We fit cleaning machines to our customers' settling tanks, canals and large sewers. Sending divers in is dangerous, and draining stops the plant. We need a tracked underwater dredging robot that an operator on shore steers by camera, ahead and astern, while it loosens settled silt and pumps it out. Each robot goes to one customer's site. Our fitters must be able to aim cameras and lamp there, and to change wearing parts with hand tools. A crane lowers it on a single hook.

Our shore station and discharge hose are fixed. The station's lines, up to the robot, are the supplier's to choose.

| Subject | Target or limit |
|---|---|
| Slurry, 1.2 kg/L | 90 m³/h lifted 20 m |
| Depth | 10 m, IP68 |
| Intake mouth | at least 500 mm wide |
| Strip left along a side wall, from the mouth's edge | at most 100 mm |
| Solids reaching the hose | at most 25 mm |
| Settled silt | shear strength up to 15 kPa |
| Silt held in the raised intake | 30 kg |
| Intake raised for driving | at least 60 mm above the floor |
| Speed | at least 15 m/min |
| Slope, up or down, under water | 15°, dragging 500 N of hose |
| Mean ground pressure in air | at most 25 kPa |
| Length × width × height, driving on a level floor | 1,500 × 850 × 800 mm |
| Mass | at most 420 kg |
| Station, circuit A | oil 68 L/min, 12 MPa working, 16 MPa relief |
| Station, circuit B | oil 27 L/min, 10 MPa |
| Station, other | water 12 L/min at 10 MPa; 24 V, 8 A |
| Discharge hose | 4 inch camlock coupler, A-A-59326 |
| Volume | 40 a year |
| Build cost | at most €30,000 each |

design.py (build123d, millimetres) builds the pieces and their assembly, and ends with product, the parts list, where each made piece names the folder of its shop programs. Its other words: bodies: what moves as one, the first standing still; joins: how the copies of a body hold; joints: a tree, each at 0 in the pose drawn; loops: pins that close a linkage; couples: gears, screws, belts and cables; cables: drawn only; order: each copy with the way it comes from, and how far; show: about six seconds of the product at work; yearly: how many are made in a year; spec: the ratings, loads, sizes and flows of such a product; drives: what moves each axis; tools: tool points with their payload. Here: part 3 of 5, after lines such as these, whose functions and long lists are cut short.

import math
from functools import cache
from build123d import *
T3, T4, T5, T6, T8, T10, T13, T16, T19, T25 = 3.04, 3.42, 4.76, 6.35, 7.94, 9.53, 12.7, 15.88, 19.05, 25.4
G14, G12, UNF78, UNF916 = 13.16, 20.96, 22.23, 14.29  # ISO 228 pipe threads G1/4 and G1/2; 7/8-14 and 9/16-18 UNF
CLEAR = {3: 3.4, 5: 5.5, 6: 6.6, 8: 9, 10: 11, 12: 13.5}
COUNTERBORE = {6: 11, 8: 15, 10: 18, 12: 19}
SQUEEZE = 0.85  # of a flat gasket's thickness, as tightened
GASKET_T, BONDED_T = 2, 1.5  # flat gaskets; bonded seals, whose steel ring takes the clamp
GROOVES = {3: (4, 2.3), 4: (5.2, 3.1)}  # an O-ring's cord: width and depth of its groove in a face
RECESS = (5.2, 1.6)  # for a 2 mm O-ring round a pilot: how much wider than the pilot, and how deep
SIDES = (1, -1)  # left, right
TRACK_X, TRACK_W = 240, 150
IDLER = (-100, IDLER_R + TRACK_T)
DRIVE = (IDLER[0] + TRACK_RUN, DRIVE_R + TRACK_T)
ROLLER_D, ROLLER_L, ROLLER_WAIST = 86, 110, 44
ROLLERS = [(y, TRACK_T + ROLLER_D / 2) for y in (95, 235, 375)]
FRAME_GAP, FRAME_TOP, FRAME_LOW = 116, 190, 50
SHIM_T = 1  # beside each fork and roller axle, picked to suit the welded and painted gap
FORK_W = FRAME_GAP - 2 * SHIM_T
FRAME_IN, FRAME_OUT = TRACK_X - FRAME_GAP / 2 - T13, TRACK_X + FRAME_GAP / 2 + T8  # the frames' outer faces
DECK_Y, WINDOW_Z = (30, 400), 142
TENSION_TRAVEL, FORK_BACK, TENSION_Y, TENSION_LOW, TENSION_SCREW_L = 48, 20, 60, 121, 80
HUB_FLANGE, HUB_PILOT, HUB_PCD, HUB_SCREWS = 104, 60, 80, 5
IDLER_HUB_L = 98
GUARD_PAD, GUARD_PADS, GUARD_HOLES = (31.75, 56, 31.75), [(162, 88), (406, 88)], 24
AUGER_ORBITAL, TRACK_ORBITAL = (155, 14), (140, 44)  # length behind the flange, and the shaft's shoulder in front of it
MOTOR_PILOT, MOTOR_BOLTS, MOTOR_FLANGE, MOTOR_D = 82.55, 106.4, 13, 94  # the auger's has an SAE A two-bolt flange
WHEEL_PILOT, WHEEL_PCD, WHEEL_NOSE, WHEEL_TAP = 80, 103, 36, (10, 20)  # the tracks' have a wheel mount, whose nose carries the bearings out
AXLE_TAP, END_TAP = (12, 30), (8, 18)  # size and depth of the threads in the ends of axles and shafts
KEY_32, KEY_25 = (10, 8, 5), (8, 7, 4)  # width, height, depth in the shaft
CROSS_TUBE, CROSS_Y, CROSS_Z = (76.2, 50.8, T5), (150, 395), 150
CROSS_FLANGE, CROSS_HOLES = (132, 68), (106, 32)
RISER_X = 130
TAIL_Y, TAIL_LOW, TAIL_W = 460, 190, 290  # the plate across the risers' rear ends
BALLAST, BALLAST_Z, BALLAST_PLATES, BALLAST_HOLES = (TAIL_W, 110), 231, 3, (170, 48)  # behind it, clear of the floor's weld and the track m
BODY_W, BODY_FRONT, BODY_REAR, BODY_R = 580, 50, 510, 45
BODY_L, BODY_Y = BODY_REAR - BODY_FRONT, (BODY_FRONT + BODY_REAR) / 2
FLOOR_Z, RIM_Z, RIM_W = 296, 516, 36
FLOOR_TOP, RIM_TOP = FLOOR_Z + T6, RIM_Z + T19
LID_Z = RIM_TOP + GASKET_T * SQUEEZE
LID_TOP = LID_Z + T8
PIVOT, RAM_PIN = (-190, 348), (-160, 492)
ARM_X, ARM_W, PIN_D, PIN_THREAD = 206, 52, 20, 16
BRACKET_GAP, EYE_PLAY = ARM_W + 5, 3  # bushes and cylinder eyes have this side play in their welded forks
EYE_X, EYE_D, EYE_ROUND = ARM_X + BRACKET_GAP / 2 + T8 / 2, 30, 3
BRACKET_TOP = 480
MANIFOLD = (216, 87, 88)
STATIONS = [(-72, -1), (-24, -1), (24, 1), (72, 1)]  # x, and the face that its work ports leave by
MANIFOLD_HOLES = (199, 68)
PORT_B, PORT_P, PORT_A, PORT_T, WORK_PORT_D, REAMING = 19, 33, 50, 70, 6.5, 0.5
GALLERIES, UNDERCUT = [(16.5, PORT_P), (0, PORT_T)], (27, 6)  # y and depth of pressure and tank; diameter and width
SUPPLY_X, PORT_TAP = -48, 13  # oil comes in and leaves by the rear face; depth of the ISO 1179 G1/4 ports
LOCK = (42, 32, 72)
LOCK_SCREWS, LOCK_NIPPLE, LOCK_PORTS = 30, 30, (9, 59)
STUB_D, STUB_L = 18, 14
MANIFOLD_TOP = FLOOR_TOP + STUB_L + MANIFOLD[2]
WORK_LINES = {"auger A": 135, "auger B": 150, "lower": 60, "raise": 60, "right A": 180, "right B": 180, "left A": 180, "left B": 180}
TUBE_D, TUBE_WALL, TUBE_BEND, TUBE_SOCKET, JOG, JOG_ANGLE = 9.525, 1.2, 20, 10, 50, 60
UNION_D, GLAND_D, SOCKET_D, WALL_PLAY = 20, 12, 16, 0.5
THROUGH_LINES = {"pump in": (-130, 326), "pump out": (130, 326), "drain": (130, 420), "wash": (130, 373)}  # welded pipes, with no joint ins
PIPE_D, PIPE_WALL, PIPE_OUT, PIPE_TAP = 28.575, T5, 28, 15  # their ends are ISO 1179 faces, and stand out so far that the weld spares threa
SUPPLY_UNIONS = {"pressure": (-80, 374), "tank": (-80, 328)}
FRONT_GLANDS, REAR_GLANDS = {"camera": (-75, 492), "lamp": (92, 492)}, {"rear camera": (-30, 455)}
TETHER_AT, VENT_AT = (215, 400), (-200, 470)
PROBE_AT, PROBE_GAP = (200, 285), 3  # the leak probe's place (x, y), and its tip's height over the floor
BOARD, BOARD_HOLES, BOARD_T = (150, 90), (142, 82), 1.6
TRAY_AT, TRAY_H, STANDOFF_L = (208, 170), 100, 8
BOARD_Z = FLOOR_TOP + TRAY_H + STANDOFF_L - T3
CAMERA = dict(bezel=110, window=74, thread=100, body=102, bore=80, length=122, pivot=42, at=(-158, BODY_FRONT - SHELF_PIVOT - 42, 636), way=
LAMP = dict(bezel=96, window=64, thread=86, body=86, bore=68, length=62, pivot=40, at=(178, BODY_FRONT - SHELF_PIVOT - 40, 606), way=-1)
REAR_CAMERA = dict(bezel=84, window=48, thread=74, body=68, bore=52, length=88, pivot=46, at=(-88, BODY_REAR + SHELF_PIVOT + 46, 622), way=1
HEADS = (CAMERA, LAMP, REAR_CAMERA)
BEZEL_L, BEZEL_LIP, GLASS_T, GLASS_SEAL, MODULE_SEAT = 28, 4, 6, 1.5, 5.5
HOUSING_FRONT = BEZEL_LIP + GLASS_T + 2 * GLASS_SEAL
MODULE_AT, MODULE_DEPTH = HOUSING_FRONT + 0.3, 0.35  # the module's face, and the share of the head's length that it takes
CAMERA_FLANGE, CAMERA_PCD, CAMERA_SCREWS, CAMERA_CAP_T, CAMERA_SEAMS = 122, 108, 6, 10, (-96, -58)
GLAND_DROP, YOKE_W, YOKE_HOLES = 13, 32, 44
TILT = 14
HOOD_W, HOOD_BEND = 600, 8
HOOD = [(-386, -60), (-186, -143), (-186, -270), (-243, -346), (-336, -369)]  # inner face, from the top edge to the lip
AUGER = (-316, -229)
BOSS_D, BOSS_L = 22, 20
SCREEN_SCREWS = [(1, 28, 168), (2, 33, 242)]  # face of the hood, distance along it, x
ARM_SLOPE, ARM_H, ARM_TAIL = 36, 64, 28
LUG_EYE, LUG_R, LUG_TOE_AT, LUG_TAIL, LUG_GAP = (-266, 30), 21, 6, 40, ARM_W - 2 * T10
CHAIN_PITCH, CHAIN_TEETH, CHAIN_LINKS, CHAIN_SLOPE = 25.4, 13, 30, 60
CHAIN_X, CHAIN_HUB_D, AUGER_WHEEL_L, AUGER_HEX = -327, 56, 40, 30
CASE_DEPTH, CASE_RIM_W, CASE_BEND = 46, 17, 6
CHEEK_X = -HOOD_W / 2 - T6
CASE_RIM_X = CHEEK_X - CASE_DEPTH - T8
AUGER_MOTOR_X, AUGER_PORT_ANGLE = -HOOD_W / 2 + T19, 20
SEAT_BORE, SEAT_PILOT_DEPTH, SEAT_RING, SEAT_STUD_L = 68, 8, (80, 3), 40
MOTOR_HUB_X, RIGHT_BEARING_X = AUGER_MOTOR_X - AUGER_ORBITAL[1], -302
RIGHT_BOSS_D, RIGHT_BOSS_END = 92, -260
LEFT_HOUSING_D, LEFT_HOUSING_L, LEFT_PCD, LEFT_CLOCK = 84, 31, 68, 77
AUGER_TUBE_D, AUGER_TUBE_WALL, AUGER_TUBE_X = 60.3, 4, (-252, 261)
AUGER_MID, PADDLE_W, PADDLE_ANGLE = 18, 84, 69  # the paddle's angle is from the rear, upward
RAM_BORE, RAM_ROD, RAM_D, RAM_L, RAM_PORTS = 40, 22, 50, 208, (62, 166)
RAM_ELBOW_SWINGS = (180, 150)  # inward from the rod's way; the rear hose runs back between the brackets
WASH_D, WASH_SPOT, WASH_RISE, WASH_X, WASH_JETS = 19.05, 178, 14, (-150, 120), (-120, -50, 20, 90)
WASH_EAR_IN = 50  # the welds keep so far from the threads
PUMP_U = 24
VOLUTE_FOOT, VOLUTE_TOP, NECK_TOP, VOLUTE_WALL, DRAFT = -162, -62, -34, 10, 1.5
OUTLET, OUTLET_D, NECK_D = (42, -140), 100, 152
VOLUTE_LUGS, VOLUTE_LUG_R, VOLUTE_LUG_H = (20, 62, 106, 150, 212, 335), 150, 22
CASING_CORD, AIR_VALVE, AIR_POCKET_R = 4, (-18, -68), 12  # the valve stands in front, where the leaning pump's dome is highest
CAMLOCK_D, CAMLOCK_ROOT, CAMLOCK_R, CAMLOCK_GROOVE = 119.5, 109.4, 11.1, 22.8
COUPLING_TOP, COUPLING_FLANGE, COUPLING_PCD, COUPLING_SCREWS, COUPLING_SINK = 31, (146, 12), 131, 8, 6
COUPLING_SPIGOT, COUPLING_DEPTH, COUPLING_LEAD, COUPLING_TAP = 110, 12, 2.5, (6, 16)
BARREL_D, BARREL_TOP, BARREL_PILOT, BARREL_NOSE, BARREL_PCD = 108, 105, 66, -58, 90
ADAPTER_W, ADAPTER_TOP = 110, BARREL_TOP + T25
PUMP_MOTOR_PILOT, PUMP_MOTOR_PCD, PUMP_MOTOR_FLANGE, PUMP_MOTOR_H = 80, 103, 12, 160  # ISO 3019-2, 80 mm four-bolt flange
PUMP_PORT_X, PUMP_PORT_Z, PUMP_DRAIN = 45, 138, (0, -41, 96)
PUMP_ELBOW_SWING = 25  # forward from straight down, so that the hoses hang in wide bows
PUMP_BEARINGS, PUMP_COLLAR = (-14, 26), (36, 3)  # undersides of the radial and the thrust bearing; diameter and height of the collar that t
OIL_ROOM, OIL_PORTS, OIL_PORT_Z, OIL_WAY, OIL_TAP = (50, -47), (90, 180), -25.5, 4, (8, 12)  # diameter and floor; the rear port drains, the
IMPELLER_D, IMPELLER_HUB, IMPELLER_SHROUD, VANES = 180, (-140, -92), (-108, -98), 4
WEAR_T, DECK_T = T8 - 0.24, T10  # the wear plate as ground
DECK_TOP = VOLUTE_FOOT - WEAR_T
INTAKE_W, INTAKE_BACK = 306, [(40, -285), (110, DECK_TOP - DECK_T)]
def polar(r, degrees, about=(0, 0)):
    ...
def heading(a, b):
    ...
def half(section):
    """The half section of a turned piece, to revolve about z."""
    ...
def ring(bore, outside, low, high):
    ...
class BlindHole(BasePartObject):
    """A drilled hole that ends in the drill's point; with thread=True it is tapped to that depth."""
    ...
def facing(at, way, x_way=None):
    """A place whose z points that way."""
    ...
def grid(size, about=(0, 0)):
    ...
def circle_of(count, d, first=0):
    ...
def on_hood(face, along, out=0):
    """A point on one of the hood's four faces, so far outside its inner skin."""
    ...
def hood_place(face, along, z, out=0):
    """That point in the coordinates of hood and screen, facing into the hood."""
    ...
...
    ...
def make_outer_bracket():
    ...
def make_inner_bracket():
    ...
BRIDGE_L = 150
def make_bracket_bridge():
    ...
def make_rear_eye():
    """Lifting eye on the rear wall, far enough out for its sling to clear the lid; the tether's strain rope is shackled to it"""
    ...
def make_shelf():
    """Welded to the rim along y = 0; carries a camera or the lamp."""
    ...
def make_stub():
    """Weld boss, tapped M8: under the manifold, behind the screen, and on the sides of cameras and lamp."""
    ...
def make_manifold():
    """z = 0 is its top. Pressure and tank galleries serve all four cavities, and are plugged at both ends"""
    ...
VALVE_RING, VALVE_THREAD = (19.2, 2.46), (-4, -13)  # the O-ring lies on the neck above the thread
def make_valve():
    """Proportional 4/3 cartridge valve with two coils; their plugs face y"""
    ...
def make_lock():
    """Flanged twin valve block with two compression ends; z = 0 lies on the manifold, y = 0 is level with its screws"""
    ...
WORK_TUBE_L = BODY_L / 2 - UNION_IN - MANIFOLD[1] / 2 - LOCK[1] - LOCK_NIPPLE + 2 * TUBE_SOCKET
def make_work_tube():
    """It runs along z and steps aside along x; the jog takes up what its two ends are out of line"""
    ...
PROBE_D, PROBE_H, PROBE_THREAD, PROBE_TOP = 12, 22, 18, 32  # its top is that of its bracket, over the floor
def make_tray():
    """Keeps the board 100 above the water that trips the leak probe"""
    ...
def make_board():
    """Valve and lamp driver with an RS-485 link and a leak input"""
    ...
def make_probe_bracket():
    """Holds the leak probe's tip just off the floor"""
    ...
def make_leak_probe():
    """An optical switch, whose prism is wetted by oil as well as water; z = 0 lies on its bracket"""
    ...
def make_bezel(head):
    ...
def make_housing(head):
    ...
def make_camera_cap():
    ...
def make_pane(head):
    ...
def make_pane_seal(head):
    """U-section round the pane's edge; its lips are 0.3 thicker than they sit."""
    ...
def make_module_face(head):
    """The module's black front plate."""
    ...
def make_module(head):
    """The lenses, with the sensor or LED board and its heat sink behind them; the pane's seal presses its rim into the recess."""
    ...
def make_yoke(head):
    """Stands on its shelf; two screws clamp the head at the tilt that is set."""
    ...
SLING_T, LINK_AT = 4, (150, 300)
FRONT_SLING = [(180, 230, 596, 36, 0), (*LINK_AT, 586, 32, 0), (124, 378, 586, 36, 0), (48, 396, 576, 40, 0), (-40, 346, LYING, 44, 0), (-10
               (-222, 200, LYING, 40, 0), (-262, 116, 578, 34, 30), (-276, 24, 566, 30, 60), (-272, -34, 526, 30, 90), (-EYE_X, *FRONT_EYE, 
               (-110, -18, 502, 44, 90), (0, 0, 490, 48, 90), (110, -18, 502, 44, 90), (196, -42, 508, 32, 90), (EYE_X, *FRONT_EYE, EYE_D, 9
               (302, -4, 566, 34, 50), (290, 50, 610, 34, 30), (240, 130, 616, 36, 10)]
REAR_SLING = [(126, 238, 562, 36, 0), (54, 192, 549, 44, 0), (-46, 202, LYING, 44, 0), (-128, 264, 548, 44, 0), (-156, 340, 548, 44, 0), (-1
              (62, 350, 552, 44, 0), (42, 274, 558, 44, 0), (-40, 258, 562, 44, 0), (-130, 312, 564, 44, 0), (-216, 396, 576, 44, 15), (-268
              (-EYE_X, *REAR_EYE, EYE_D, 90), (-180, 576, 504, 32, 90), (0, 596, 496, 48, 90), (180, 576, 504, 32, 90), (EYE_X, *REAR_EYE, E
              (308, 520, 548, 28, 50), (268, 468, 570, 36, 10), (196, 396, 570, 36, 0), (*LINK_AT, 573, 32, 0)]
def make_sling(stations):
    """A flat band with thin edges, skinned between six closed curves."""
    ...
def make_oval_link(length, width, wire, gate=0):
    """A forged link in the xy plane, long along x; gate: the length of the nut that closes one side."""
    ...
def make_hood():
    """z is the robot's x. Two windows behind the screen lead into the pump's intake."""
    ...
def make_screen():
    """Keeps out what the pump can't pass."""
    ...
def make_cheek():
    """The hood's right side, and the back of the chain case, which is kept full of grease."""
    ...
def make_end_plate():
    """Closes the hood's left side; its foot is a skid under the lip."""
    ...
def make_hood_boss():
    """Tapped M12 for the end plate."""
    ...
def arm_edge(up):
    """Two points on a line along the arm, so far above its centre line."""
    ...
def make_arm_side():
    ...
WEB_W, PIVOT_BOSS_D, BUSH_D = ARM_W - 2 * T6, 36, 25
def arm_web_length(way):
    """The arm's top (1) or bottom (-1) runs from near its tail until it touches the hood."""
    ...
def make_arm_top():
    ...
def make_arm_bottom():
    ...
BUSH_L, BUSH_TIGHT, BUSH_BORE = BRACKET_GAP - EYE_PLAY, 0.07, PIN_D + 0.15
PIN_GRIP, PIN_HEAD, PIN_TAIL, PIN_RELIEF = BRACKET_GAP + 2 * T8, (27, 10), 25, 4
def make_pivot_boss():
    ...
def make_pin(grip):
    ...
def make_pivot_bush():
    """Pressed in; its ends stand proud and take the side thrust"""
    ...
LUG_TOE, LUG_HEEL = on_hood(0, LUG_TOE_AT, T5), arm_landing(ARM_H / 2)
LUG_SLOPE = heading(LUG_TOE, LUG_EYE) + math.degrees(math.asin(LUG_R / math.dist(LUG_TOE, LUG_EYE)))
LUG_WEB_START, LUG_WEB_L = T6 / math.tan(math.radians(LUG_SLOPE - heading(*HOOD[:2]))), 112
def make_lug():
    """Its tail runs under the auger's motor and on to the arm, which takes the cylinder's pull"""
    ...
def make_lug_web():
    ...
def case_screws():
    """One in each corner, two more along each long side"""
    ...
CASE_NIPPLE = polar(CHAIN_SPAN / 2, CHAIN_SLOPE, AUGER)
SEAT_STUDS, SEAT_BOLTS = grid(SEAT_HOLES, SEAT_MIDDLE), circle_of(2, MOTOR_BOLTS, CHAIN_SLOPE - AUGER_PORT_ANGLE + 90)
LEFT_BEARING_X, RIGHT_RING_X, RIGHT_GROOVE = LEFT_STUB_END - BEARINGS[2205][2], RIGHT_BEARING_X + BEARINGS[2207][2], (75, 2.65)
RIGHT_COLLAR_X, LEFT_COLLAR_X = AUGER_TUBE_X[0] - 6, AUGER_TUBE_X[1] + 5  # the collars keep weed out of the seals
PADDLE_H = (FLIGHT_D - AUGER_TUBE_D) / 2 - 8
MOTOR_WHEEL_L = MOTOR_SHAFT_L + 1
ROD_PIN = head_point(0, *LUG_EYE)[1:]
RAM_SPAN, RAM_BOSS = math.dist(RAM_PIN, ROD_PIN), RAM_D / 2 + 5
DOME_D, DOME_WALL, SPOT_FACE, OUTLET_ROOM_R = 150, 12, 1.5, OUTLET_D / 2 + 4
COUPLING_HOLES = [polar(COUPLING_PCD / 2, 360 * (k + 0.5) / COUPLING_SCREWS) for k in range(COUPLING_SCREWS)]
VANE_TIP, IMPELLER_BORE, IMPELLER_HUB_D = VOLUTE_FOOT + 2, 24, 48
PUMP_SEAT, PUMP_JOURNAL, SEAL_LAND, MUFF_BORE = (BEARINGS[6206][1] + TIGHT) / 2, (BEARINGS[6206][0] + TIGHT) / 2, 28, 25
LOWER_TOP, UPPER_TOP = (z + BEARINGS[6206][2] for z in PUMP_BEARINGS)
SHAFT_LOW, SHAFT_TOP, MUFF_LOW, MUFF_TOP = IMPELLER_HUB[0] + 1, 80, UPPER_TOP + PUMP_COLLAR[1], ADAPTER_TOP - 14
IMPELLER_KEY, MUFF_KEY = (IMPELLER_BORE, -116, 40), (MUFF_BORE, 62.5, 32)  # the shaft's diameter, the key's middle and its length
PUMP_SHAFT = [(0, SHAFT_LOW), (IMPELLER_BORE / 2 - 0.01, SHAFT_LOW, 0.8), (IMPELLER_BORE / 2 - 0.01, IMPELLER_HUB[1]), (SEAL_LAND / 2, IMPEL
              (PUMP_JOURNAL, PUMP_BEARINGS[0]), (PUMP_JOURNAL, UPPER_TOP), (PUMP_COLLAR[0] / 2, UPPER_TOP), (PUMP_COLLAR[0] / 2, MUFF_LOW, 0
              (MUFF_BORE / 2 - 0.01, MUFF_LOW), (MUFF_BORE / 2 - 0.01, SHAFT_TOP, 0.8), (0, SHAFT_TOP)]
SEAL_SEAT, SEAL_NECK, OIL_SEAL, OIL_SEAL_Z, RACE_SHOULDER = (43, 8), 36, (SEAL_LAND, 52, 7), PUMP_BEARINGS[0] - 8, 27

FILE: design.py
BARREL = [(SEAL_SEAT[0] / 2, BARREL_NOSE, 0.8), (BARREL_PILOT / 2 - 0.03, BARREL_NOSE, 1), (BARREL_PILOT / 2 - 0.03, NECK_TOP), (BARREL_D / 2, NECK_TOP, 1), (BARREL_D / 2, BARREL_TOP, 0.5),
          (PUMP_MOTOR_PILOT / 2 - 0.03, BARREL_TOP), (PUMP_MOTOR_PILOT / 2 - 0.03, BARREL_TOP + 5, 0.8), (PUMP_SEAT, BARREL_TOP + 5, 1), (PUMP_SEAT, PUMP_BEARINGS[0]),
          (OIL_SEAL[1] / 2, PUMP_BEARINGS[0], 0.5), (OIL_SEAL[1] / 2, OIL_SEAL_Z), (OIL_ROOM[0] / 2, OIL_SEAL_Z), (OIL_ROOM[0] / 2, OIL_ROOM[1]), (SEAL_NECK / 2, OIL_ROOM[1], 1),
          (SEAL_NECK / 2, BARREL_NOSE + SEAL_SEAT[1]), (SEAL_SEAT[0] / 2, BARREL_NOSE + SEAL_SEAT[1])]
OIL_SPOT, SCREW_SEAL = 1, (8, 14, 1)  # depth of the ports' spot faces; the bonded seal under an M8 head
oil_port = lambda angle, depth=0: facing((*polar(BARREL_D / 2 - depth, angle), OIL_PORT_Z), (*polar(1, angle), 0))
SLEEVE = [(RACE_SHOULDER, UPPER_TOP), (PUMP_SEAT - 0.1, UPPER_TOP, 0.5), (PUMP_SEAT - 0.1, ADAPTER_TOP - 7.3, 0.5), (RACE_SHOULDER, ADAPTER_TOP - 7.3)]
SPACER = [(RACE_SHOULDER, LOWER_TOP), (PUMP_SEAT - 0.1, LOWER_TOP, 0.5), (PUMP_SEAT - 0.1, PUMP_BEARINGS[1], 0.5), (RACE_SHOULDER, PUMP_BEARINGS[1])]
MUFF_R = MUFF_BORE / 2 + 0.05  # its play takes up the two pilots' run-out
MUFF = [(MUFF_R, MUFF_LOW, 0.5), (21, MUFF_LOW, 1), (21, MUFF_TOP, 1), (MUFF_R, MUFF_TOP, 0.5)]
COUPLING_SEAL_Z, COUPLING_FACE = NECK_TOP - 6, NECK_TOP + COUPLING_FLANGE[1]
CAMLOCK_CENTRE = (CAMLOCK_ROOT / 2 + CAMLOCK_R, COUPLING_TOP - CAMLOCK_GROOVE)
COUPLING = [(OUTLET_D / 2, NECK_TOP - COUPLING_DEPTH + 0.5), (COUPLING_SPIGOT / 2 - 0.05, NECK_TOP - COUPLING_DEPTH + 0.5, 0.8), (COUPLING_SPIGOT / 2 - 0.05, COUPLING_SEAL_Z - 2),
            (COUPLING_SPIGOT / 2 - 2.4, COUPLING_SEAL_Z - 2), (COUPLING_SPIGOT / 2 - 2.4, COUPLING_SEAL_Z + 2), (COUPLING_SPIGOT / 2 - 0.05, COUPLING_SEAL_Z + 2),
            (COUPLING_SPIGOT / 2 - 0.05, NECK_TOP), (COUPLING_FLANGE[0] / 2, NECK_TOP, 1), (COUPLING_FLANGE[0] / 2, COUPLING_FACE, 1), (CAMLOCK_D / 2, COUPLING_FACE),
            (CAMLOCK_D / 2, COUPLING_TOP, 2.5), (OUTLET_D / 2, COUPLING_TOP, 1)]


def make_pump_shaft():
    with BuildPart() as shaft:
        revolve(half(PUMP_SHAFT), Axis.Z)
        for d, z, length in (IMPELLER_KEY, MUFF_KEY):
            with Locations(key_seat(d, KEY_25, z)):
                add(make_key(KEY_25, length), mode=Mode.SUBTRACT)
        with Locations(facing((0, 0, SHAFT_LOW), (0, 0, -1))):
            BlindHole(*END_TAP, thread=True)
    return shaft.part


def make_barrel():
    """The pump's bearing housing. A chamber of oil between its two seals wets the hard faces from behind; milky oil at the rear plug shows a leak"""
    with BuildPart() as barrel:
        revolve(half(BARREL), Axis.Z)
        with Locations(*[oil_port(angle) for angle in OIL_PORTS]):
            CounterBoreHole(OIL_WAY / 2, COUNTERBORE[OIL_TAP[0]] / 2, OIL_SPOT, (BARREL_D - SEAL_NECK) / 2)
        with Locations(*[oil_port(angle, OIL_SPOT) for angle in OIL_PORTS]):
            BlindHole(*OIL_TAP, thread=True)
        with Locations(*[facing((*p, NECK_TOP), (0, 0, -1)) for p in circle_of(4, BARREL_PCD, 45)]):
            BlindHole(8, 16, thread=True)
        with Locations((0, 0, BARREL_TOP)), PolarLocations(ADAPTER_PCD / 2, ADAPTER_SCREWS):
            BlindHole(5, 10, thread=True)
    return barrel.part


ADAPTER_PCD, ADAPTER_SCREWS, ADAPTER_SINK, RING_U, RING_Z = 98, 6, 7, -20, 13
ADAPTER_RECESS = (PUMP_MOTOR_PILOT + RECESS[0], RECESS[1])  # for an O-ring round each pilot


def make_adapter():
    """The square flange between the bearing housing and the motor; z = 0 is its underside."""
    with BuildPart() as adapter:
        with BuildSketch():
            RectangleRounded(ADAPTER_W, ADAPTER_W, 12)
        extrude(amount=T25)
        Hole(PUMP_MOTOR_PILOT / 2)
        with Locations((0, 0, T25), Rot(180, 0, 0)):
            Hole(ADAPTER_RECESS[0] / 2, ADAPTER_RECESS[1])
        with Locations((0, 0, T25)):
            with PolarLocations(ADAPTER_PCD / 2, ADAPTER_SCREWS):
                CounterBoreHole(CLEAR[5] / 2, 9.5 / 2, ADAPTER_SINK)
            with PolarLocations(PUMP_MOTOR_PCD / 2, 4, 45):
                BlindHole(8, 16, thread=True)
        with Locations(*[facing((s * ADAPTER_W / 2, RING_U, RING_Z), (s, 0, 0)) for s in SIDES]):
            BlindHole(8, 12, thread=True)
    return adapter.part


def make_sleeve():
    """Holds the upper bearing down, under the motor's pilot."""
    return make_turned(SLEEVE)


def make_spacer():
    """Between the bearings' outer rings."""
    return make_turned(SPACER)


def make_muff():
    """Couples the motor's shaft to the pump's."""
    with BuildPart() as muff:
        revolve(half(MUFF), Axis.Z)
        extrude(keyway(MUFF_BORE, KEY_25), ADAPTER_TOP, mode=Mode.SUBTRACT)
    return muff.part


def make_coupling():
    with BuildPart() as coupling:
        revolve(half(COUPLING), Axis.Z)
        with Locations((0, 0, CAMLOCK_CENTRE[1])):
            Torus(CAMLOCK_CENTRE[0], CAMLOCK_R, mode=Mode.SUBTRACT)
        with Locations(*[(*p, COUPLING_FACE) for p in COUPLING_HOLES]):
            CounterBoreHole(CLEAR[6] / 2, COUNTERBORE[6] / 2, COUPLING_SINK, COUPLING_FLANGE[1])
    return coupling.part


def make_seal_seat():
    """The mechanical seal's fixed ring"""
    return make_ring(SEAL_LAND + 1, SEAL_SEAT[0] + 0.08, SEAL_SEAT[1])


def make_seal_head():
    """Its turning ring, spring and bellows"""
    high, r = BARREL_NOSE - IMPELLER_HUB[1], SEAL_LAND / 2 - 0.03
    return make_turned([(r, 0), (20.5, 0), (20.5, 6), (18.5, 6), (18.5, high - 10), (21, high - 10), (21, high - 3), (17.5, high - 3), (17.5, high), (r, high)])


def make_pump_motor():
    """Piston motor, 28 cc; z = 0 is its flange. A port on each side of its round end block, the drain in front."""
    r, block, seam = PUMP_PORT_X - 0.5, PUMP_PORT_Z - 20, PUMP_PORT_Z + 4
    with BuildPart() as motor:
        with BuildSketch():
            RectangleRounded(100, 100, 12)
        extrude(amount=PUMP_MOTOR_FLANGE)
        revolve(half([(0, -7), (PUMP_MOTOR_PILOT / 2 - 0.03, -7, 0.8), (PUMP_MOTOR_PILOT / 2 - 0.03, 0), (41, 0), (41, 62), (39, 70), (39, block - 14), (43, block - 8), (43, block), (r, block, 2),
                      (r, seam - 0.8), (r - 0.8, seam), (r, seam + 0.8), (r, PUMP_MOTOR_H, 2), (32, PUMP_MOTOR_H), (30, PUMP_MOTOR_H - 2), (0, PUMP_MOTOR_H - 2)]), Axis.Z)
        with BuildSketch(Plane.YZ):
            with Locations((0, PUMP_PORT_Z)):
                RectangleRounded(36, 36, 8)
        extrude(amount=PUMP_PORT_X, both=True)
        with Locations(facing(PUMP_DRAIN, (0, -1, 0))):
            Cylinder(12, 10, align=(Align.CENTER, Align.CENTER, Align.MAX))
            BlindHole(G14, 12, thread=True)
        with Locations(*[facing((s * PUMP_PORT_X, 0, PUMP_PORT_Z), (s, 0, 0)) for s in SIDES]):
            BlindHole(G12, 13, thread=True)
        with PolarLocations(PUMP_MOTOR_PCD / 2, 4, 45):
            Hole(CLEAR[8] / 2)
        revolve(ring(0, 30.2, -7, 40.2), Axis.Z, mode=Mode.SUBTRACT)
    return motor.part


def make_pump_motor_shaft():
    r, end, shoulder = MUFF_BORE / 2 - 0.01, SHAFT_TOP + 2 - ADAPTER_TOP, MUFF_TOP + 0.3 - ADAPTER_TOP
    with BuildPart() as shaft:
        revolve(half([(0, end), (r, end, 0.8), (r, shoulder), (15, shoulder), (15, 40), (0, 40)]), Axis.Z)
        with Locations(key_seat(MUFF_BORE, KEY_25, (end + shoulder) / 2)):
            add(make_key(KEY_25, MUFF_KEY[2]))
    return shaft.part


def make_lifting_ring():
    """Swivel lifting point M8 with its long link, which hangs along -x."""
    with BuildPart() as point:
        revolve(half([(0, -10), (4, -10, 0.6), (4, 0), (10, 0), (10, 18, 3), (0, 18)]), Axis.Z)
        with Locations((-38, 0, 12)):
            add(make_oval_link(88, 34, 8))
    return point.part


# ---------------------------------------------------------------- places; where a piece has two sides, the left copies come first
X, Y, Z = (1, 0, 0), (0, 1, 0), (0, 0, 1)
FLIP = Rot(180, 0, 0)
up = lambda z: Pos(0, 0, z)
sideways = lambda x: Pos(x, 0, 0) * Plane.YZ.location
plate_at = lambda s, x, thickness: sideways(x if s > 0 else -x - thickness)  # x: its face nearer the middle
outboard = lambda s, x, at: facing((s * x, *at), (s, 0, 0), Y)
wheel_at = lambda s, at: outboard(s, TRACK_X, at)
HEAD = Pos(0, *PIVOT) * Rot(-TILT, 0, 0)
HEAD_SIDE, PUMP = HEAD * sideways(0), HEAD * Pos(0, PUMP_U, 0)
AUGER_AXIS = HEAD_SIDE * Pos(*AUGER)
rightward = lambda x, at, angle: HEAD * facing((x, *at), (-1, 0, 0), (0, *polar(1, angle)))
RAM_WAY = heading(RAM_PIN, ROD_PIN)
RAMS = [facing((s * ARM_X, *RAM_PIN), (0, *polar(1, RAM_WAY)), (0, *polar(1, RAM_WAY + 90))) for s in SIDES]

MOTORS = [*[outboard(s, FRAME_IN, DRIVE) for s in SIDES], rightward(AUGER_MOTOR_X, AUGER_MOTOR, AUGER_PORT_ANGLE)]
BANJOS = [*[motor * facing(p, X, (0, s, 0)) for s, motor in zip(SIDES, MOTORS) for p in motor_ports(TRACK_ORBITAL)],
          *[MOTORS[2] * facing(p, X, (0, *polar(1, angle))) for p, angle in zip(motor_ports(AUGER_ORBITAL), (-80, -90))]]
SEAT = rightward(AUGER_MOTOR_X, AUGER_MOTOR, CHAIN_SLOPE)
SEAT_NUTS = [SEAT * Pos(*p) * FLIP for p in SEAT_STUDS]
WHEELS = [(wheel_at(s, at), length) for s in SIDES for at, length in [(IDLER, IDLER_HUB_L), *[(at, ROLLER_L) for at in ROLLERS]]]
WHEEL_ENDS = [place * turn * up(length / 2 - WHEEL_SEAT) for place, length in WHEELS for turn in (Pos(), FLIP)]
OUTER_FACE, INNER_FACE = up(FRAME_OUT - TRACK_X), up(FRAME_IN - TRACK_X) * FLIP
CHAIN_WHEELS = [rightward(RIGHT_BEARING_X, AUGER, CHAIN_SLOPE), rightward(MOTOR_HUB_X, AUGER_MOTOR, CHAIN_SLOPE)]
VALVE_BLOCK = Pos(0, BODY_Y, MANIFOLD_TOP)
LOCKS = [VALVE_BLOCK * facing((x, way * MANIFOLD[1] / 2, -PORT_P), (0, way, 0), (-way, 0, 0)) for x, way in STATIONS]
WORK_TUBES = [LOCKS[k // 2] * Pos(0, PORT_P - LOCK_PORTS[k % 2], LOCK[1] + LOCK_NIPPLE - TUBE_SOCKET) * Rot(0, 0, angle if STATIONS[k // 2][1] < 0 else 180 - angle)
              for k, angle in enumerate(WORK_LINES.values())]
TRAY = facing((*TRAY_AT, FLOOR_TOP), Y, (-1, 0, 0))
BOARD_AT = Pos(*TRAY_AT, BOARD_Z) * Rot(0, 0, 90)
PROBE = Pos(*PROBE_AT, FLOOR_TOP + PROBE_TOP)
EYES = [facing(head["at"], (0, head["way"], 0), (-head["way"], 0, 0)) for head in HEADS]
YOKES = [eye * Pos(0, RIM_TOP - head["at"][2], -head["pivot"]) for eye, head in zip(EYES, HEADS)]
YOKE_FEET = [yoke * facing((s * YOKE_HOLES / 2, T5, 0), Y) for yoke in YOKES for s in SIDES]
EYE_BACKS = [eye * Pos(0, -GLAND_DROP, -head["length"] - CAMERA_CAP_T * (head is CAMERA)) * FLIP for eye, head in zip(EYES, HEADS)]
EYE_SIDES = [eye * facing((s * head["body"] / 2, 0, -head["pivot"]), (s, 0, 0)) for eye, head in zip(EYES, HEADS) for s in SIDES]
on_wall = lambda way, at: facing((at[0], BODY_Y + way * BODY_L / 2, at[1]), (0, way, 0), X)
FRONT = {name: on_wall(-1, at) for name, at in (THROUGH_LINES | FRONT_UNIONS | LIFT_TEES | FRONT_GLANDS).items()}
REAR = {name: on_wall(1, at) for name, at in (THROUGH_LINES | REAR_UNIONS | REAR_GLANDS | {"tether": TETHER_AT, "vent": VENT_AT}).items()}
UNIONS = [FRONT[name] for name in FRONT_UNIONS] + [REAR[name] for name in REAR_UNIONS]
TEES = [FRONT[name] for name in LIFT_TEES]
GLANDS = [*EYE_BACKS, FRONT["camera"], FRONT["lamp"], REAR["rear camera"]]
WASH = HEAD_SIDE * Location(on_hood(0, WASH_SPOT, T5 + WASH_RISE), heading(*HOOD[:2]))
DOME_SCREWS = [PUMP * Pos(*p, NECK_TOP - DOME_WALL) * FLIP for p in circle_of(4, BARREL_PCD, 45)]
OIL_PLUGS = [PUMP * oil_port(angle, OIL_SPOT) for angle in OIL_PORTS]
PUMP_MOTOR = PUMP * up(ADAPTER_TOP)
PUMP_PORTS = [PUMP_MOTOR * facing((s * PUMP_PORT_X, 0, PUMP_PORT_Z), (s, 0, 0), (0, *polar(1, -90 - PUMP_ELBOW_SWING))) for s in SIDES]
SUPPLY_NIPPLES = [VALVE_BLOCK * facing((SUPPLY_X, MANIFOLD[1] / 2, -z), Y, X) for _, z in GALLERIES]
PLUGS = [*[VALVE_BLOCK * facing((s * MANIFOLD[0] / 2, y, -z), (s, 0, 0)) for s in SIDES for y, z in GALLERIES], WASH * up(WASH_X[0]) * FLIP]
SMALL_PORTS = [*[ram * facing((RAM_BOSS, 0, z), X, leg) for s, ram in zip(SIDES, RAMS) for z, leg in zip(RAM_PORTS, ((0, *polar(1, 90 + s * swing)) for swing in RAM_ELBOW_SWINGS))],
               PUMP_MOTOR * facing(PUMP_DRAIN, (0, -1, 0), (1, 0, -1)), WASH * up(WASH_X[1]) * Rot(0, 0, 48)]
PIN_HEADS = [(s, ARM_X + BRACKET_GAP / 2 + T8, at) for at in (PIVOT, RAM_PIN) for s in SIDES]
LUG_PINS = [HEAD_SIDE * Pos(*LUG_EYE, s * ARM_X + ARM_W / 2) for s in SIDES]
PIN_ENDS = [*[outboard(*pin) * up(-PIN_GRIP) * FLIP for pin in PIN_HEADS], *[pin * up(-ARM_W) * FLIP for pin in LUG_PINS]]
COVER = HEAD * sideways(CASE_RIM_X - GASKET_T * SQUEEZE - T5)
END_FACE = HEAD * sideways(HOOD_W / 2 + T13)
END_WASHERS = [*[wheel_at(s, DRIVE) * up(HUB_END) for s in SIDES], CHAIN_WHEELS[0] * up(AUGER_WHEEL_L), PUMP * up(IMPELLER_HUB[0]) * FLIP, CHAIN_WHEELS[1] * up(MOTOR_WHEEL_L)]


def web_at(s, start, slope, length):
    """A strip between two side plates of the head, which runs from start at that slope; it lies on the side of that line towards slope - 90."""
    return HEAD * facing((s * ARM_X, *polar(length / 2, slope, start)), (0, *polar(1, slope - 90)), (0, *polar(1, slope)))


PLACES = {
    "Track": [sideways(s * TRACK_X) for s in SIDES],
    "Inner frame plate": [plate_at(s, FRAME_IN, T13) for s in SIDES],
    "Outer frame plate": [plate_at(s, FRAME_OUT - T8, T8) for s in SIDES],
    "Frame deck": [Pos(s * TRACK_X, sum(DECK_Y) / 2, FRAME_TOP - T5) for s in SIDES],
    "Tension plate": [facing((s * TRACK_X, TENSION_Y, IDLER[1]), Y, (-1, 0, 0)) for s in SIDES],
    "Guard pad": [outboard(s, FRAME_OUT, at) for s in SIDES for at in GUARD_PADS],
    "Track guard": [plate_at(s, FRAME_OUT + GUARD_PAD[2], T5) for s in SIDES],
    "Guard screw": [outboard(s, FRAME_OUT + GUARD_PAD[2] + T5, at) * Pos(0, k * GUARD_HOLES / 2) for s in SIDES for at in GUARD_PADS for k in SIDES],
    "Fork leg": [wheel_at(s, IDLER) * up(z) for s in SIDES for z in (-FORK_W / 2, FORK_W / 2 - T6)],
    "Fork bridge": [facing((s * TRACK_X, FORK_BACK, IDLER[1]), Y, X) for s in SIDES],
    "Tension screw": [facing((s * TRACK_X, FORK_BACK + T13 + TENSION_SCREW_L, IDLER[1]), Y) for s in SIDES],
    "Tension nut": [facing((s * TRACK_X, TENSION_Y + T16, IDLER[1]), Y) for s in SIDES],
    "Idler hub": [wheel_at(s, IDLER) for s in SIDES],
    "Idler": [wheel_at(s, IDLER) * up(HUB_FACE) for s in SIDES],
    "Idler axle": [wheel_at(s, IDLER) for s in SIDES],
    "Idler washer": [wheel_at(s, IDLER) * face for s in SIDES for face in (OUTER_FACE, INNER_FACE)],
    "Idler bolt": [wheel_at(s, IDLER) * INNER_FACE * up(WASHERS[12][2]) for s in SIDES],
    "Roller": [wheel_at(s, at) for s in SIDES for at in ROLLERS],
    "Roller axle": [wheel_at(s, at) for s in SIDES for at in ROLLERS],
    "Roller screw": [wheel_at(s, at) * INNER_FACE for s in SIDES for at in ROLLERS],
    "Grease bolt": [place * OUTER_FACE * up(WASHERS[12][2] * (length == IDLER_HUB_L)) for place, length in WHEELS],
    "Axle shim": [place * turn * up(FORK_W / 2) for place, _ in WHEELS for turn in (Pos(), FLIP)],
    "Wheel bearing inner": WHEEL_ENDS,
    "Wheel bearing outer": WHEEL_ENDS,
    "Wheel seal sleeve": [end * up(BEARINGS[6204][2]) for end in WHEEL_ENDS],
    "Wheel seal": [end * up(WHEEL_SEAT - 0.4) * FLIP for end in WHEEL_ENDS],
    "Track motor": MOTORS[:2],
    "Track motor shaft": MOTORS[:2],
    "Track motor screw": [motor * Pos(*p, T13) for motor in MOTORS[:2] for p in circle_of(4, WHEEL_PCD, 45)],
    "Orbital motor": MOTORS[2:],
    "Orbital motor shaft": [SEAT],
    "Motor screw": [SEAT * Pos(*p, -MOTOR_FLANGE) * FLIP for p in SEAT_BOLTS],
    "Motor seal": [SEAT * up(RECESS[1] / 2)],
    "Motor banjo": BANJOS,
    "Banjo bolt": BANJOS,
    "Sprocket hub": [wheel_at(s, DRIVE) for s in SIDES],
    "Sprocket": [wheel_at(s, DRIVE) * up(HUB_FACE) for s in SIDES],
    "Wheel screw": [wheel_at(s, at) * Pos(*p, -HUB_FACE) for s in SIDES for at in (DRIVE, IDLER) for p in circle_of(HUB_SCREWS, HUB_PCD, 36)],
    "End washer": END_WASHERS,
    "End screw": [washer * up(T5) for washer in END_WASHERS],
    "Cross tube": [sideways(0) * Pos(y, CROSS_Z) for y in CROSS_Y],
    "Cross flange": [outboard(s, CROSS_L / 2, (y, CROSS_Z)) for s in SIDES for y in CROSS_Y],
    "Frame screw": [outboard(s, CROSS_L / 2, p) * FLIP for s in SIDES for y in CROSS_Y for p in grid(CROSS_HOLES, (y, CROSS_Z))],
    "Riser": [plate_at(s, RISER_X, T8) for s in SIDES],
    "Tail plate": [facing((0, TAIL_Y, (TAIL_LOW + FLOOR_Z) / 2), Y, X)],
    "Ballast plate": [facing((0, TAIL_Y + T13 + k * T25, BALLAST_Z), Y, X) for k in range(BALLAST_PLATES)],
    "Ballast screw": [facing((0, TAIL_Y + T13 + BALLAST_PLATES * T25, BALLAST_Z), Y, X) * Pos(*p) for p in grid(BALLAST_HOLES)],
    "Body floor": [Pos(0, BODY_Y, FLOOR_Z)],
    "Left wall": [Pos(0, BODY_Y, FLOOR_TOP)],
    "Right wall": [Pos(0, BODY_Y, FLOOR_TOP)],
    "Through pipe": [facing((x, BODY_Y, z), Y, X) for x, z in THROUGH_LINES.values()],
    "Hose nipple": [wall[name] * up(PIPE_OUT) for wall in (FRONT, REAR) for name in THROUGH_LINES],
    "Body rim": [Pos(0, BODY_Y, RIM_Z)],
    "Lid gasket": [Pos(0, BODY_Y, RIM_TOP)],
    "Lid": [Pos(0, BODY_Y, LID_Z)],
    "Lid screw": [Pos(x, BODY_Y + y, LID_TOP) for x, y in lid_screws()],
    "Outer bracket": [plate_at(s, ARM_X + BRACKET_GAP / 2, T8) for s in SIDES],
    "Inner bracket": [plate_at(s, ARM_X - BRACKET_GAP / 2 - T8, T8) for s in SIDES],
    "Bracket bridge": [Pos(s * ARM_X, BODY_FRONT - BRIDGE_L / 2, BRACKET_TOP - T6) for s in SIDES],
    "Rear eye": [plate_at(s, EYE_X - T8 / 2, T8) for s in SIDES],
    "Shelf": [Pos(head["at"][0], BODY_Y + head["way"] * BODY_L / 2, RIM_TOP - T10) * Rot(0, 0, 90 - 90 * head["way"]) for head in HEADS],
    "Manifold boss": [Pos(*p, FLOOR_TOP) for p in grid(MANIFOLD_HOLES, (0, BODY_Y))],
    "Manifold": [VALVE_BLOCK],
    "Manifold screw": [VALVE_BLOCK * Pos(*p) for p in grid(MANIFOLD_HOLES)],
    "Solenoid valve": [VALVE_BLOCK * Pos(x, 0) * Rot(0, 0, 180) for x, _ in STATIONS],
    "Valve seal": [VALVE_BLOCK * Pos(x, 0, -VALVE_RING[1] / 2 - 0.05) for x, _ in STATIONS],
    "Relief block": LOCKS[:1],
    "Hydraulic lock": LOCKS[1:],
    "Lock screw": [lock * Pos(s * LOCK_SCREWS / 2, 0, LOCK[1]) for lock in LOCKS for s in SIDES],
    "Plug seal": PLUGS,
    "Plug": [place * up(BONDED_T) for place in PLUGS],
    "Supply nipple": SUPPLY_NIPPLES,
    "Small adapter": SMALL_PORTS,
    "Small elbow": SMALL_PORTS,
    "Work tube": WORK_TUBES,
    "Tube nut": [tube * end for tube in WORK_TUBES for end in (up(TUBE_SOCKET), Pos(JOG, 0, WORK_TUBE_L - TUBE_SOCKET) * FLIP)],
    "Hose nut": [REAR[name] * up(-UNION_IN) * FLIP for name in SUPPLY_UNIONS],
    "Bulkhead union": UNIONS,
    "Bulkhead tee": TEES,
    "Body relief valve": [REAR["vent"]],
    "Union seal": [*UNIONS, *TEES, REAR["vent"]],
    "Union nut": [place * up(-T5) * FLIP for place in (*UNIONS, *TEES, REAR["vent"])],
    "Cable gland": [place * up(BONDED_T) for place in GLANDS],
    "Gland seal": GLANDS,
    "Gland nut": [place * up(-T5) * FLIP for place in GLANDS[len(HEADS):]],
    "Tether socket": [REAR["tether"]],
    "Tether socket nut": [REAR["tether"] * up(-T5) * FLIP],
    "Tether socket seal": [REAR["tether"]],
    "Board tray": [TRAY],
    "Standoff": [BOARD_AT * Pos(*p, -STANDOFF_L) for p in grid(BOARD_HOLES)],
    "Driver board": [BOARD_AT],
    "Board screw": [BOARD_AT * Pos(*p, BOARD_T) for p in grid(BOARD_HOLES)],
    "Probe bracket": [facing((*PROBE_AT, FLOOR_TOP), Y, (-1, 0, 0))],
    "Leak probe": [PROBE],
    "Camera cap": [EYES[0] * up(-CAMERA["length"])],
    "Camera cap seal": [EYES[0] * up(5 - CAMERA["length"])],
    "Camera cap screw": [EYES[0] * Pos(*p, -CAMERA["length"] - CAMERA_CAP_T) * FLIP for p in circle_of(CAMERA_SCREWS, CAMERA_PCD, 30)],
    "Pivot stub": EYE_SIDES,
    "Tilt washer": [side * up(STUB_L + T5) for side in EYE_SIDES],
    "Tilt screw": [side * up(STUB_L + T5 + WASHERS[8][2]) for side in EYE_SIDES],
    "Yoke washer": YOKE_FEET,
    "Yoke screw": [foot * up(WASHERS[8][2]) for foot in YOKE_FEET],
    "Front sling": [Pos()],
    "Rear sling": [Pos()],
    "Master link": [Pos(*LINK_AT, LID_TOP + 37) * Rot(90, 0, 0)],
    "Hood": [HEAD_SIDE],
    "Screen": [HEAD_SIDE],
    "Screen boss": [HEAD_SIDE * hood_place(face, along, s * x, T5) * FLIP for face, along, x in SCREEN_SCREWS for s in SIDES],
    "Screen screw": [HEAD_SIDE * hood_place(face, along, s * x, -T4) for face, along, x in SCREEN_SCREWS for s in SIDES],
    "Cheek": [HEAD * sideways(CHEEK_X)],
    "Hood boss": [HEAD_SIDE * Pos(*p, HOOD_W / 2 - BOSS_L) for p in BOSSES],
    "End plate": [HEAD * sideways(HOOD_W / 2)],
    "End plate washer": [END_FACE * Pos(*p) for p in BOSSES],
    "End plate screw": [END_FACE * Pos(*p, WASHERS[12][2]) for p in BOSSES],
    "Housing washer": [END_FACE * Pos(*p) for p in LEFT_SCREWS],
    "Housing screw": [END_FACE * Pos(*p, WASHERS[8][2]) for p in LEFT_SCREWS],
    "Arm side": [HEAD * plate_at(s, x, T6) for s in SIDES for x in (ARM_X - ARM_W / 2, ARM_X + WEB_W / 2)],
    "Arm top": [web_at(s, polar(ARM_TAIL - 10, ARM_SLOPE, arm_edge(ARM_H / 2 - T6)[0]), ARM_SLOPE + 180, arm_web_length(1)) for s in SIDES],
    "Arm bottom": [web_at(s, polar(ARM_TAIL - 10, ARM_SLOPE, arm_edge(-ARM_H / 2)[0]), ARM_SLOPE + 180, arm_web_length(-1)) for s in SIDES],
    "Pivot boss": [outboard(s, ARM_X - ARM_W / 2, PIVOT) for s in SIDES],
    "Pivot bush": [outboard(s, ARM_X - BUSH_L / 2, PIVOT) for s in SIDES],
    "Lug": [HEAD * plate_at(s, x, T10) for s in SIDES for x in (ARM_X - ARM_W / 2, ARM_X + LUG_GAP / 2)],
    "Lug web": [web_at(s, polar(LUG_WEB_START, LUG_SLOPE, LUG_TOE), LUG_SLOPE, LUG_WEB_L) for s in SIDES],
    "Bracket pin": [outboard(*pin) for pin in PIN_HEADS],
    "Lug pin": LUG_PINS,
    "Pin washer": PIN_ENDS,
    "Pin nut": [end * up(WASHERS[PIN_THREAD][2]) for end in PIN_ENDS],
    "Cylinder barrel": RAMS,
    "Cylinder rod": RAMS,
    "Case front wall": [HEAD * sideways(CHEEK_X - CASE_DEPTH)],
    "Case rear wall": [HEAD * sideways(CHEEK_X - CASE_DEPTH)],
    "Case rim": [HEAD * sideways(CASE_RIM_X)],
    "Case gasket": [HEAD * sideways(CASE_RIM_X - GASKET_T)],
    "Case cover": [COVER],
    "Cover screw": [COVER * Pos(*p) * FLIP for p in case_screws()],
    "Grease nipple": [COVER * Pos(*CASE_NIPPLE) * FLIP],
    "Motor seat": [SEAT],
    "Seat seal": [SEAT * up(T19 - GROOVES[SEAT_RING[1]][1] / 2)],
    "Seat stud": [place * up(-T19) for place in SEAT_NUTS],
    "Seat washer": SEAT_NUTS,
    "Seat nut": [place * up(WASHERS[12][2]) for place in SEAT_NUTS],
    "Auger chain wheel": CHAIN_WHEELS[:1],
    "Motor chain wheel": CHAIN_WHEELS[1:],
    "Chain": [rightward(CHAIN_X, AUGER, CHAIN_SLOPE)],
    "Right bearing boss": [AUGER_AXIS],
    "Right bearing inner": [AUGER_AXIS * up(RIGHT_BEARING_X)],
    "Right bearing outer": [AUGER_AXIS * up(RIGHT_BEARING_X)],
    "Bearing circlip": [AUGER_AXIS * up(RIGHT_RING_X + 0.05)],
    "Right seal sleeve": [AUGER_AXIS * up(RIGHT_RING_X)],
    "Right seal": [AUGER_AXIS * up(RIGHT_BOSS_END - 1) * FLIP],
    "Left bearing housing": [AUGER_AXIS],
    "Left bearing inner": [AUGER_AXIS * up(LEFT_BEARING_X)],
    "Left bearing outer": [AUGER_AXIS * up(LEFT_BEARING_X)],
    "Left seal sleeve": [AUGER_AXIS * up(LEFT_COLLAR_X)],
    "Left seal": [AUGER_AXIS * up(HOOD_W / 2 - LEFT_HOUSING_L)],
    "Auger tube": [AUGER_AXIS],
    "Right stub shaft": [AUGER_AXIS * Rot(0, 0, CHAIN_SLOPE)],
    "Left stub shaft": [AUGER_AXIS],
    "Left flight": [AUGER_AXIS * up(AUGER_MID + PADDLE_W / 2) * Rot(0, 0, PADDLE_ANGLE)],
    "Right flight": [AUGER_AXIS * up(AUGER_MID - PADDLE_W / 2) * Rot(0, 0, PADDLE_ANGLE)],
    "Paddle": [AUGER_AXIS * Rot(0, 0, PADDLE_ANGLE) * facing(((AUGER_TUBE_D + PADDLE_H) / 2, -T10 / 2, AUGER_MID), Y, Z)],
    "Wash bar": [WASH],
    "Wash bar ear": [WASH * up(x) for x in (WASH_X[0] + WASH_EAR_IN, WASH_X[1] - WASH_EAR_IN - T5)],
    "Intake floor": [HEAD_SIDE],
    "Intake side": [HEAD * plate_at(s, INTAKE_W / 2 - T5, T5) for s in SIDES],
    "Pump deck": [PUMP * up(DECK_TOP - DECK_T)],
    "Wear plate": [PUMP * up(DECK_TOP)],
    "Casing seal": [PUMP * up(VOLUTE_FOOT - GROOVES[CASING_CORD][1] / 2)],
    "Volute": [PUMP],
    "Air valve": [PUMP * Pos(*AIR_VALVE, NECK_TOP)],
    "Volute screw": [PUMP * Pos(*p, VOLUTE_FOOT + VOLUTE_LUG_H) for p in VOLUTE_SCREWS],
    "Impeller": [PUMP],
    "Pump shaft": [PUMP],
    "Impeller key": [PUMP * key_seat(IMPELLER_BORE, KEY_25, IMPELLER_KEY[1])],
    "Muff key": [PUMP * key_seat(MUFF_BORE, KEY_25, MUFF_KEY[1])],
    "Pump bearing inner": [PUMP * up(PUMP_BEARINGS[0])],
    "Pump bearing outer": [PUMP * up(PUMP_BEARINGS[0])],
    "Thrust bearing inner": [PUMP * up(PUMP_BEARINGS[1])],
    "Thrust bearing outer": [PUMP * up(PUMP_BEARINGS[1])],
    "Oil seal": [PUMP * up(OIL_SEAL_Z)],
    "Shaft seal seat": [PUMP * up(BARREL_NOSE)],
    "Shaft seal head": [PUMP * up(IMPELLER_HUB[1])],
    "Pump bearing housing": [PUMP],
    "Housing seal": [PUMP * up(NECK_TOP - RECESS[1] / 2)],
    "Housing screw seal": DOME_SCREWS,
    "Bearing housing screw": [place * up(SCREW_SEAL[2]) for place in DOME_SCREWS],
    "Oil plug seal": OIL_PLUGS,
    "Oil plug": [place * up(SCREW_SEAL[2]) for place in OIL_PLUGS],
    "Bearing sleeve": [PUMP],
    "Bearing spacer": [PUMP],
    "Muff coupling": [PUMP],
    "Motor adapter": [PUMP * up(BARREL_TOP)],
    "Adapter screw": [PUMP * Pos(*p, ADAPTER_TOP - ADAPTER_SINK) for p in circle_of(ADAPTER_SCREWS, ADAPTER_PCD)],
    "Adapter seal": [PUMP * up(z) for z in (BARREL_TOP + ADAPTER_RECESS[1] / 2, ADAPTER_TOP - ADAPTER_RECESS[1] / 2)],
    "Pump motor": [PUMP_MOTOR],
    "Pump motor shaft": [PUMP_MOTOR],
    "Pump motor screw": [PUMP_MOTOR * Pos(*p, PUMP_MOTOR_FLANGE) for p in circle_of(4, PUMP_MOTOR_PCD, 45)],
    "Pump adapter": PUMP_PORTS,
    "Pump elbow": PUMP_PORTS,
    "Lifting ring": [PUMP * facing((s * ADAPTER_W / 2, RING_U, BARREL_TOP + RING_Z), (s, 0, 0), Z) for s in SIDES],
    "Discharge coupling": [PUMP * Pos(*OUTLET)],
    "Coupling seal": [PUMP * Pos(*OUTLET, COUPLING_SEAL_Z)],
    "Coupling screw": [PUMP * Pos(*OUTLET) * Pos(*p, COUPLING_FACE - COUPLING_SINK) for p in COUPLING_HOLES],
}
HEAD_NAMES = ("Camera", "Lamp", "Rear camera")
for name, eye, yoke in zip(HEAD_NAMES, EYES, YOKES):
    pane, inside = eye * up(GLASS_SEAL - HOUSING_FRONT), eye * up(-MODULE_AT)
    PLACES |= {f"{name} bezel": [eye], f"{name} housing": [eye], f"{name} pane": [pane], f"{name} pane seal": [pane], f"{name} module face": [inside],
               f"{name} module": [inside], f"{name} yoke": [yoke]}


def placed(name, piece):
    return [place * piece for place in PLACES[name]]


if __name__ == "__main__":
    assembly = Compound(children=[
        *placed("Inner frame plate", make_inner_plate()),  # Inner frame plate
        *placed("Outer frame plate", make_outer_plate()),  # Outer frame plate
        *placed("Frame deck", make_frame_deck()),  # Frame deck
        *placed("Tension plate", make_tension_plate()),  # Tension plate
        *placed("Guard pad", make_guard_pad()),  # Guard pad
        *placed("Track guard", make_guard()),  # Track guard
        *placed("Guard screw", make_cap_screw(10, 20)),  # Guard screw
        *placed("Fork leg", make_fork_leg()),  # Fork leg
        *placed("Fork bridge", make_fork_bridge()),  # Fork bridge
        *placed("Tension screw", make_hex_bolt(16, TENSION_SCREW_L)),  # Tension screw
        *placed("Tension nut", make_nut(16, 14.8)),  # Tension nut
        *placed("Idler hub", make_idler_hub()),  # Idler hub
        *placed("Idler", make_idler()),  # Idler
        *placed("Idler axle", make_idler_axle()),  # Idler axle
        *placed("Idler washer", make_ring(*WASHERS[12])),  # Idler washer
        *placed("Idler bolt", make_hex_bolt(12, 35)),  # Idler bolt
        *placed("Roller", make_roller()),  # Roller
        *placed("Roller axle", make_roller_axle()),  # Roller axle
        *placed("Roller screw", make_cap_screw(12, 30)),  # Roller screw
        *placed("Grease bolt", make_grease_bolt(12, 35)),  # Grease bolt
        *placed("Axle shim", make_ring(13, 19, SHIM_T)),  # Axle shim
        *placed("Wheel bearing inner", make_inner_ring(6204)),  # Wheel bearing inner
        *placed("Wheel bearing outer", make_outer_ring(6204)),  # Wheel bearing outer
        *placed("Wheel seal sleeve", make_seal_sleeve(WHEEL_SLEEVE)),  # Wheel seal sleeve
        *placed("Wheel seal", make_lip_seal(WHEEL_SLEEVE[1], 47, 7)),  # Wheel seal
        *placed("Track motor", make_motor_case(TRACK_ORBITAL)),  # Track motor
        *placed("Track motor shaft", make_motor_shaft(TRACK_ORBITAL)),  # Track motor shaft
        *placed("Track motor screw", make_cap_screw(10, 30)),  # Track motor screw
        *placed("Orbital motor", make_motor_case(AUGER_ORBITAL)),  # Orbital motor
        *placed("Orbital motor shaft", make_motor_shaft(AUGER_ORBITAL)),  # Orbital motor shaft
        *placed("Motor screw", make_hex_bolt(12, 25)),  # Motor screw
        *placed("Motor seal", make_o_ring(82, 2)),  # Motor seal
        *placed("Motor banjo", make_banjo()),  # Motor banjo
        *placed("Banjo bolt", make_banjo_bolt()),  # Banjo bolt
        *placed("Sprocket hub", make_sprocket_hub()),  # Sprocket hub
        *placed("Sprocket", make_sprocket()),  # Sprocket
        *placed("Wheel screw", make_cap_screw(10, 30)),  # Wheel screw
        *placed("End washer", make_end_washer()),  # End washer
        *placed("End screw", make_cap_screw(8, 20)),  # End screw
        *placed("Track", make_track()),  # Track
        *placed("Cross tube", make_cross_tube()),  # Cross tube
        *placed("Cross flange", make_cross_flange()),  # Cross flange
        *placed("Frame screw", make_cap_screw(10, 20)),  # Frame screw
        *placed("Riser", make_riser()),  # Riser
        *placed("Tail plate", make_tail_plate()),  # Tail plate
        *placed("Ballast plate", make_ballast_plate()),  # Ballast plate
        *placed("Ballast screw", make_cap_screw(12, 90)),  # Ballast screw
        *placed("Body floor", make_floor()),  # Body floor
        *placed("Left wall", make_left_wall()),  # Left wall
        *placed("Right wall", make_right_wall()),  # Right wall
        *placed("Through pipe", make_through_pipe()),  # Through pipe
        *placed("Hose nipple", make_hose_nipple(G12)),  # Hose nipple
        *placed("Body rim", make_rim()),  # Body rim
        *placed("Lid gasket", make_lid_gasket()),  # Lid gasket
        *placed("Lid", make_lid()),  # Lid
        *placed("Lid screw", make_cap_screw(8, 20)),  # Lid screw

        *placed("Outer bracket", make_outer_bracket()),  # Outer bracket
        *placed("Inner bracket", make_inner_bracket()),  # Inner bracket
        *placed("Bracket bridge", make_bracket_bridge()),  # Bracket bridge
        *placed("Rear eye", make_rear_eye()),  # Rear eye
        *placed("Shelf", make_shelf()),  # Shelf
        *placed("Manifold boss", make_stub()),  # Manifold boss
        *placed("Manifold", make_manifold()),  # Manifold
        *placed("Manifold screw", make_cap_screw(8, 100)),  # Manifold screw
        *placed("Solenoid valve", make_valve()),  # Solenoid valve
        *placed("Valve seal", make_o_ring(*VALVE_RING)),  # Valve seal
        *placed("Relief block", make_lock()),  # Relief block
        *placed("Hydraulic lock", make_lock()),  # Hydraulic lock
        *placed("Lock screw", make_cap_screw(6, 45)),  # Lock screw
        *placed("Plug seal", make_ring(G14, 18.7, BONDED_T)),  # Plug seal
        *placed("Plug", make_plug()),  # Plug
        *placed("Supply nipple", make_hose_nipple(G14)),  # Supply nipple
        *placed("Small adapter", make_port_adapter(SMALL_ELBOW)),  # Small adapter
        *placed("Small elbow", make_elbow(SMALL_ELBOW)),  # Small elbow
        *placed("Work tube", make_work_tube()),  # Work tube
        *placed("Tube nut", make_tube_nut()),  # Tube nut
        *placed("Hose nut", make_tube_nut()),  # Hose nut
        *placed("Bulkhead union", make_union()),  # Bulkhead union
        *placed("Bulkhead tee", make_union(tee=True)),  # Bulkhead tee
        *placed("Body relief valve", make_vent()),  # Body relief valve
        *placed("Union seal", make_ring(UNION_D, 28, BONDED_T)),  # Union seal
        *placed("Union nut", make_nut(UNION_D, 10)),  # Union nut
        *placed("Cable gland", make_gland(6)),  # Cable gland
        *placed("Gland seal", make_ring(GLAND_D, 18, BONDED_T)),  # Gland seal
        *placed("Gland nut", make_nut(GLAND_D, 6)),  # Gland nut
        *placed("Tether socket", make_tether_socket()),  # Tether socket
        *placed("Tether socket nut", make_nut(SOCKET_D, 8)),  # Tether socket nut
        *placed("Tether socket seal", make_ring(SOCKET_D, 24, BONDED_T)),  # Tether socket seal
        *placed("Board tray", make_tray()),  # Board tray
        *placed("Standoff", make_ring(3, 4.2, STANDOFF_L)),  # Standoff
        *placed("Driver board", make_board()),  # Driver board
        *placed("Board screw", make_cap_screw(3, 8)),  # Board screw
        *placed("Probe bracket", make_probe_bracket()),  # Probe bracket
        *placed("Leak probe", make_leak_probe()),  # Leak probe
        *placed("Camera housing", make_housing(CAMERA)),  # Camera housing
        *placed("Camera bezel", make_bezel(CAMERA)),  # Camera bezel
        *placed("Camera pane", make_pane(CAMERA)),  # Camera pane
        *placed("Camera pane seal", make_pane_seal(CAMERA)),  # Camera pane seal
        *placed("Camera module face", make_module_face(CAMERA)),  # Camera module face
        *placed("Camera module", make_module(CAMERA)),  # Camera module
        *placed("Camera yoke", make_yoke(CAMERA)),  # Camera yoke
        *placed("Camera cap", make_camera_cap()),  # Camera cap
        *placed("Camera cap seal", make_o_ring(75, 3)),  # Camera cap seal
        *placed("Camera cap screw", make_cap_screw(5, 16)),  # Camera cap screw
        *placed("Lamp housing", make_housing(LAMP)),  # Lamp housing
        *placed("Lamp bezel", make_bezel(LAMP)),  # Lamp bezel
        *placed("Lamp pane", make_pane(LAMP)),  # Lamp pane
        *placed("Lamp pane seal", make_pane_seal(LAMP)),  # Lamp pane seal
        *placed("Lamp module face", make_module_face(LAMP)),  # Lamp module face
        *placed("Lamp module", make_module(LAMP)),  # Lamp module
        *placed("Lamp yoke", make_yoke(LAMP)),  # Lamp yoke
        *placed("Rear camera housing", make_housing(REAR_CAMERA)),  # Rear camera housing
        *placed("Rear camera bezel", make_bezel(REAR_CAMERA)),  # Rear camera bezel
        *placed("Rear camera pane", make_pane(REAR_CAMERA)),  # Rear camera pane
        *placed("Rear camera pane seal", make_pane_seal(REAR_CAMERA)),  # Rear camera pane seal
        *placed("Rear camera module face", make_module_face(REAR_CAMERA)),  # Rear camera module face
        *placed("Rear camera module", make_module(REAR_CAMERA)),  # Rear camera module
        *placed("Rear camera yoke", make_yoke(REAR_CAMERA)),  # Rear camera yoke
        *placed("Pivot stub", make_stub()),  # Pivot stub
        *placed("Tilt washer", make_ring(*WASHERS[8])),  # Tilt washer
        *placed("Tilt screw", make_cap_screw(8, 16)),  # Tilt screw
        *placed("Yoke washer", make_ring(*WASHERS[8])),  # Yoke washer
        *placed("Yoke screw", make_cap_screw(8, 16)),  # Yoke screw
        *placed("Front sling", make_sling(FRONT_SLING)),  # Front sling
        *placed("Rear sling", make_sling(REAR_SLING)),  # Rear sling
        *placed("Master link", make_oval_link(112, 68, 18, gate=32)),  # Master link
        *placed("Hood", make_hood()),  # Hood
        *placed("Screen", make_screen()),  # Screen
        *placed("Screen boss", make_stub()),  # Screen boss
        *placed("Screen screw", make_cap_screw(8, 20)),  # Screen screw
        *placed("Cheek", make_cheek()),  # Cheek
        *placed("Hood boss", make_hood_boss()),  # Hood boss
        *placed("End plate", make_end_plate()),  # End plate
        *placed("End plate washer", make_ring(*WASHERS[12])),  # End plate washer
        *placed("End plate screw", make_cap_screw(12, 30)),  # End plate screw
        *placed("Housing washer", make_ring(*WASHERS[8])),  # Housing washer
        *placed("Housing screw", make_cap_screw(8, 25)),  # Housing screw
        *placed("Arm side", make_arm_side()),  # Arm side
        *placed("Arm top", make_arm_top()),  # Arm top
        *placed("Arm bottom", make_arm_bottom()),  # Arm bottom
        *placed("Pivot boss", make_pivot_boss()),  # Pivot boss
        *placed("Pivot bush", make_pivot_bush()),  # Pivot bush
        *placed("Lug", make_lug()),  # Lug
        *placed("Lug web", make_lug_web()),  # Lug web
        *placed("Bracket pin", make_pin(PIN_GRIP)),  # Bracket pin
        *placed("Lug pin", make_pin(ARM_W)),  # Lug pin
        *placed("Pin washer", make_ring(*WASHERS[PIN_THREAD])),  # Pin washer
        *placed("Pin nut", make_nut(PIN_THREAD, 14.8, 4.8)),  # Pin nut
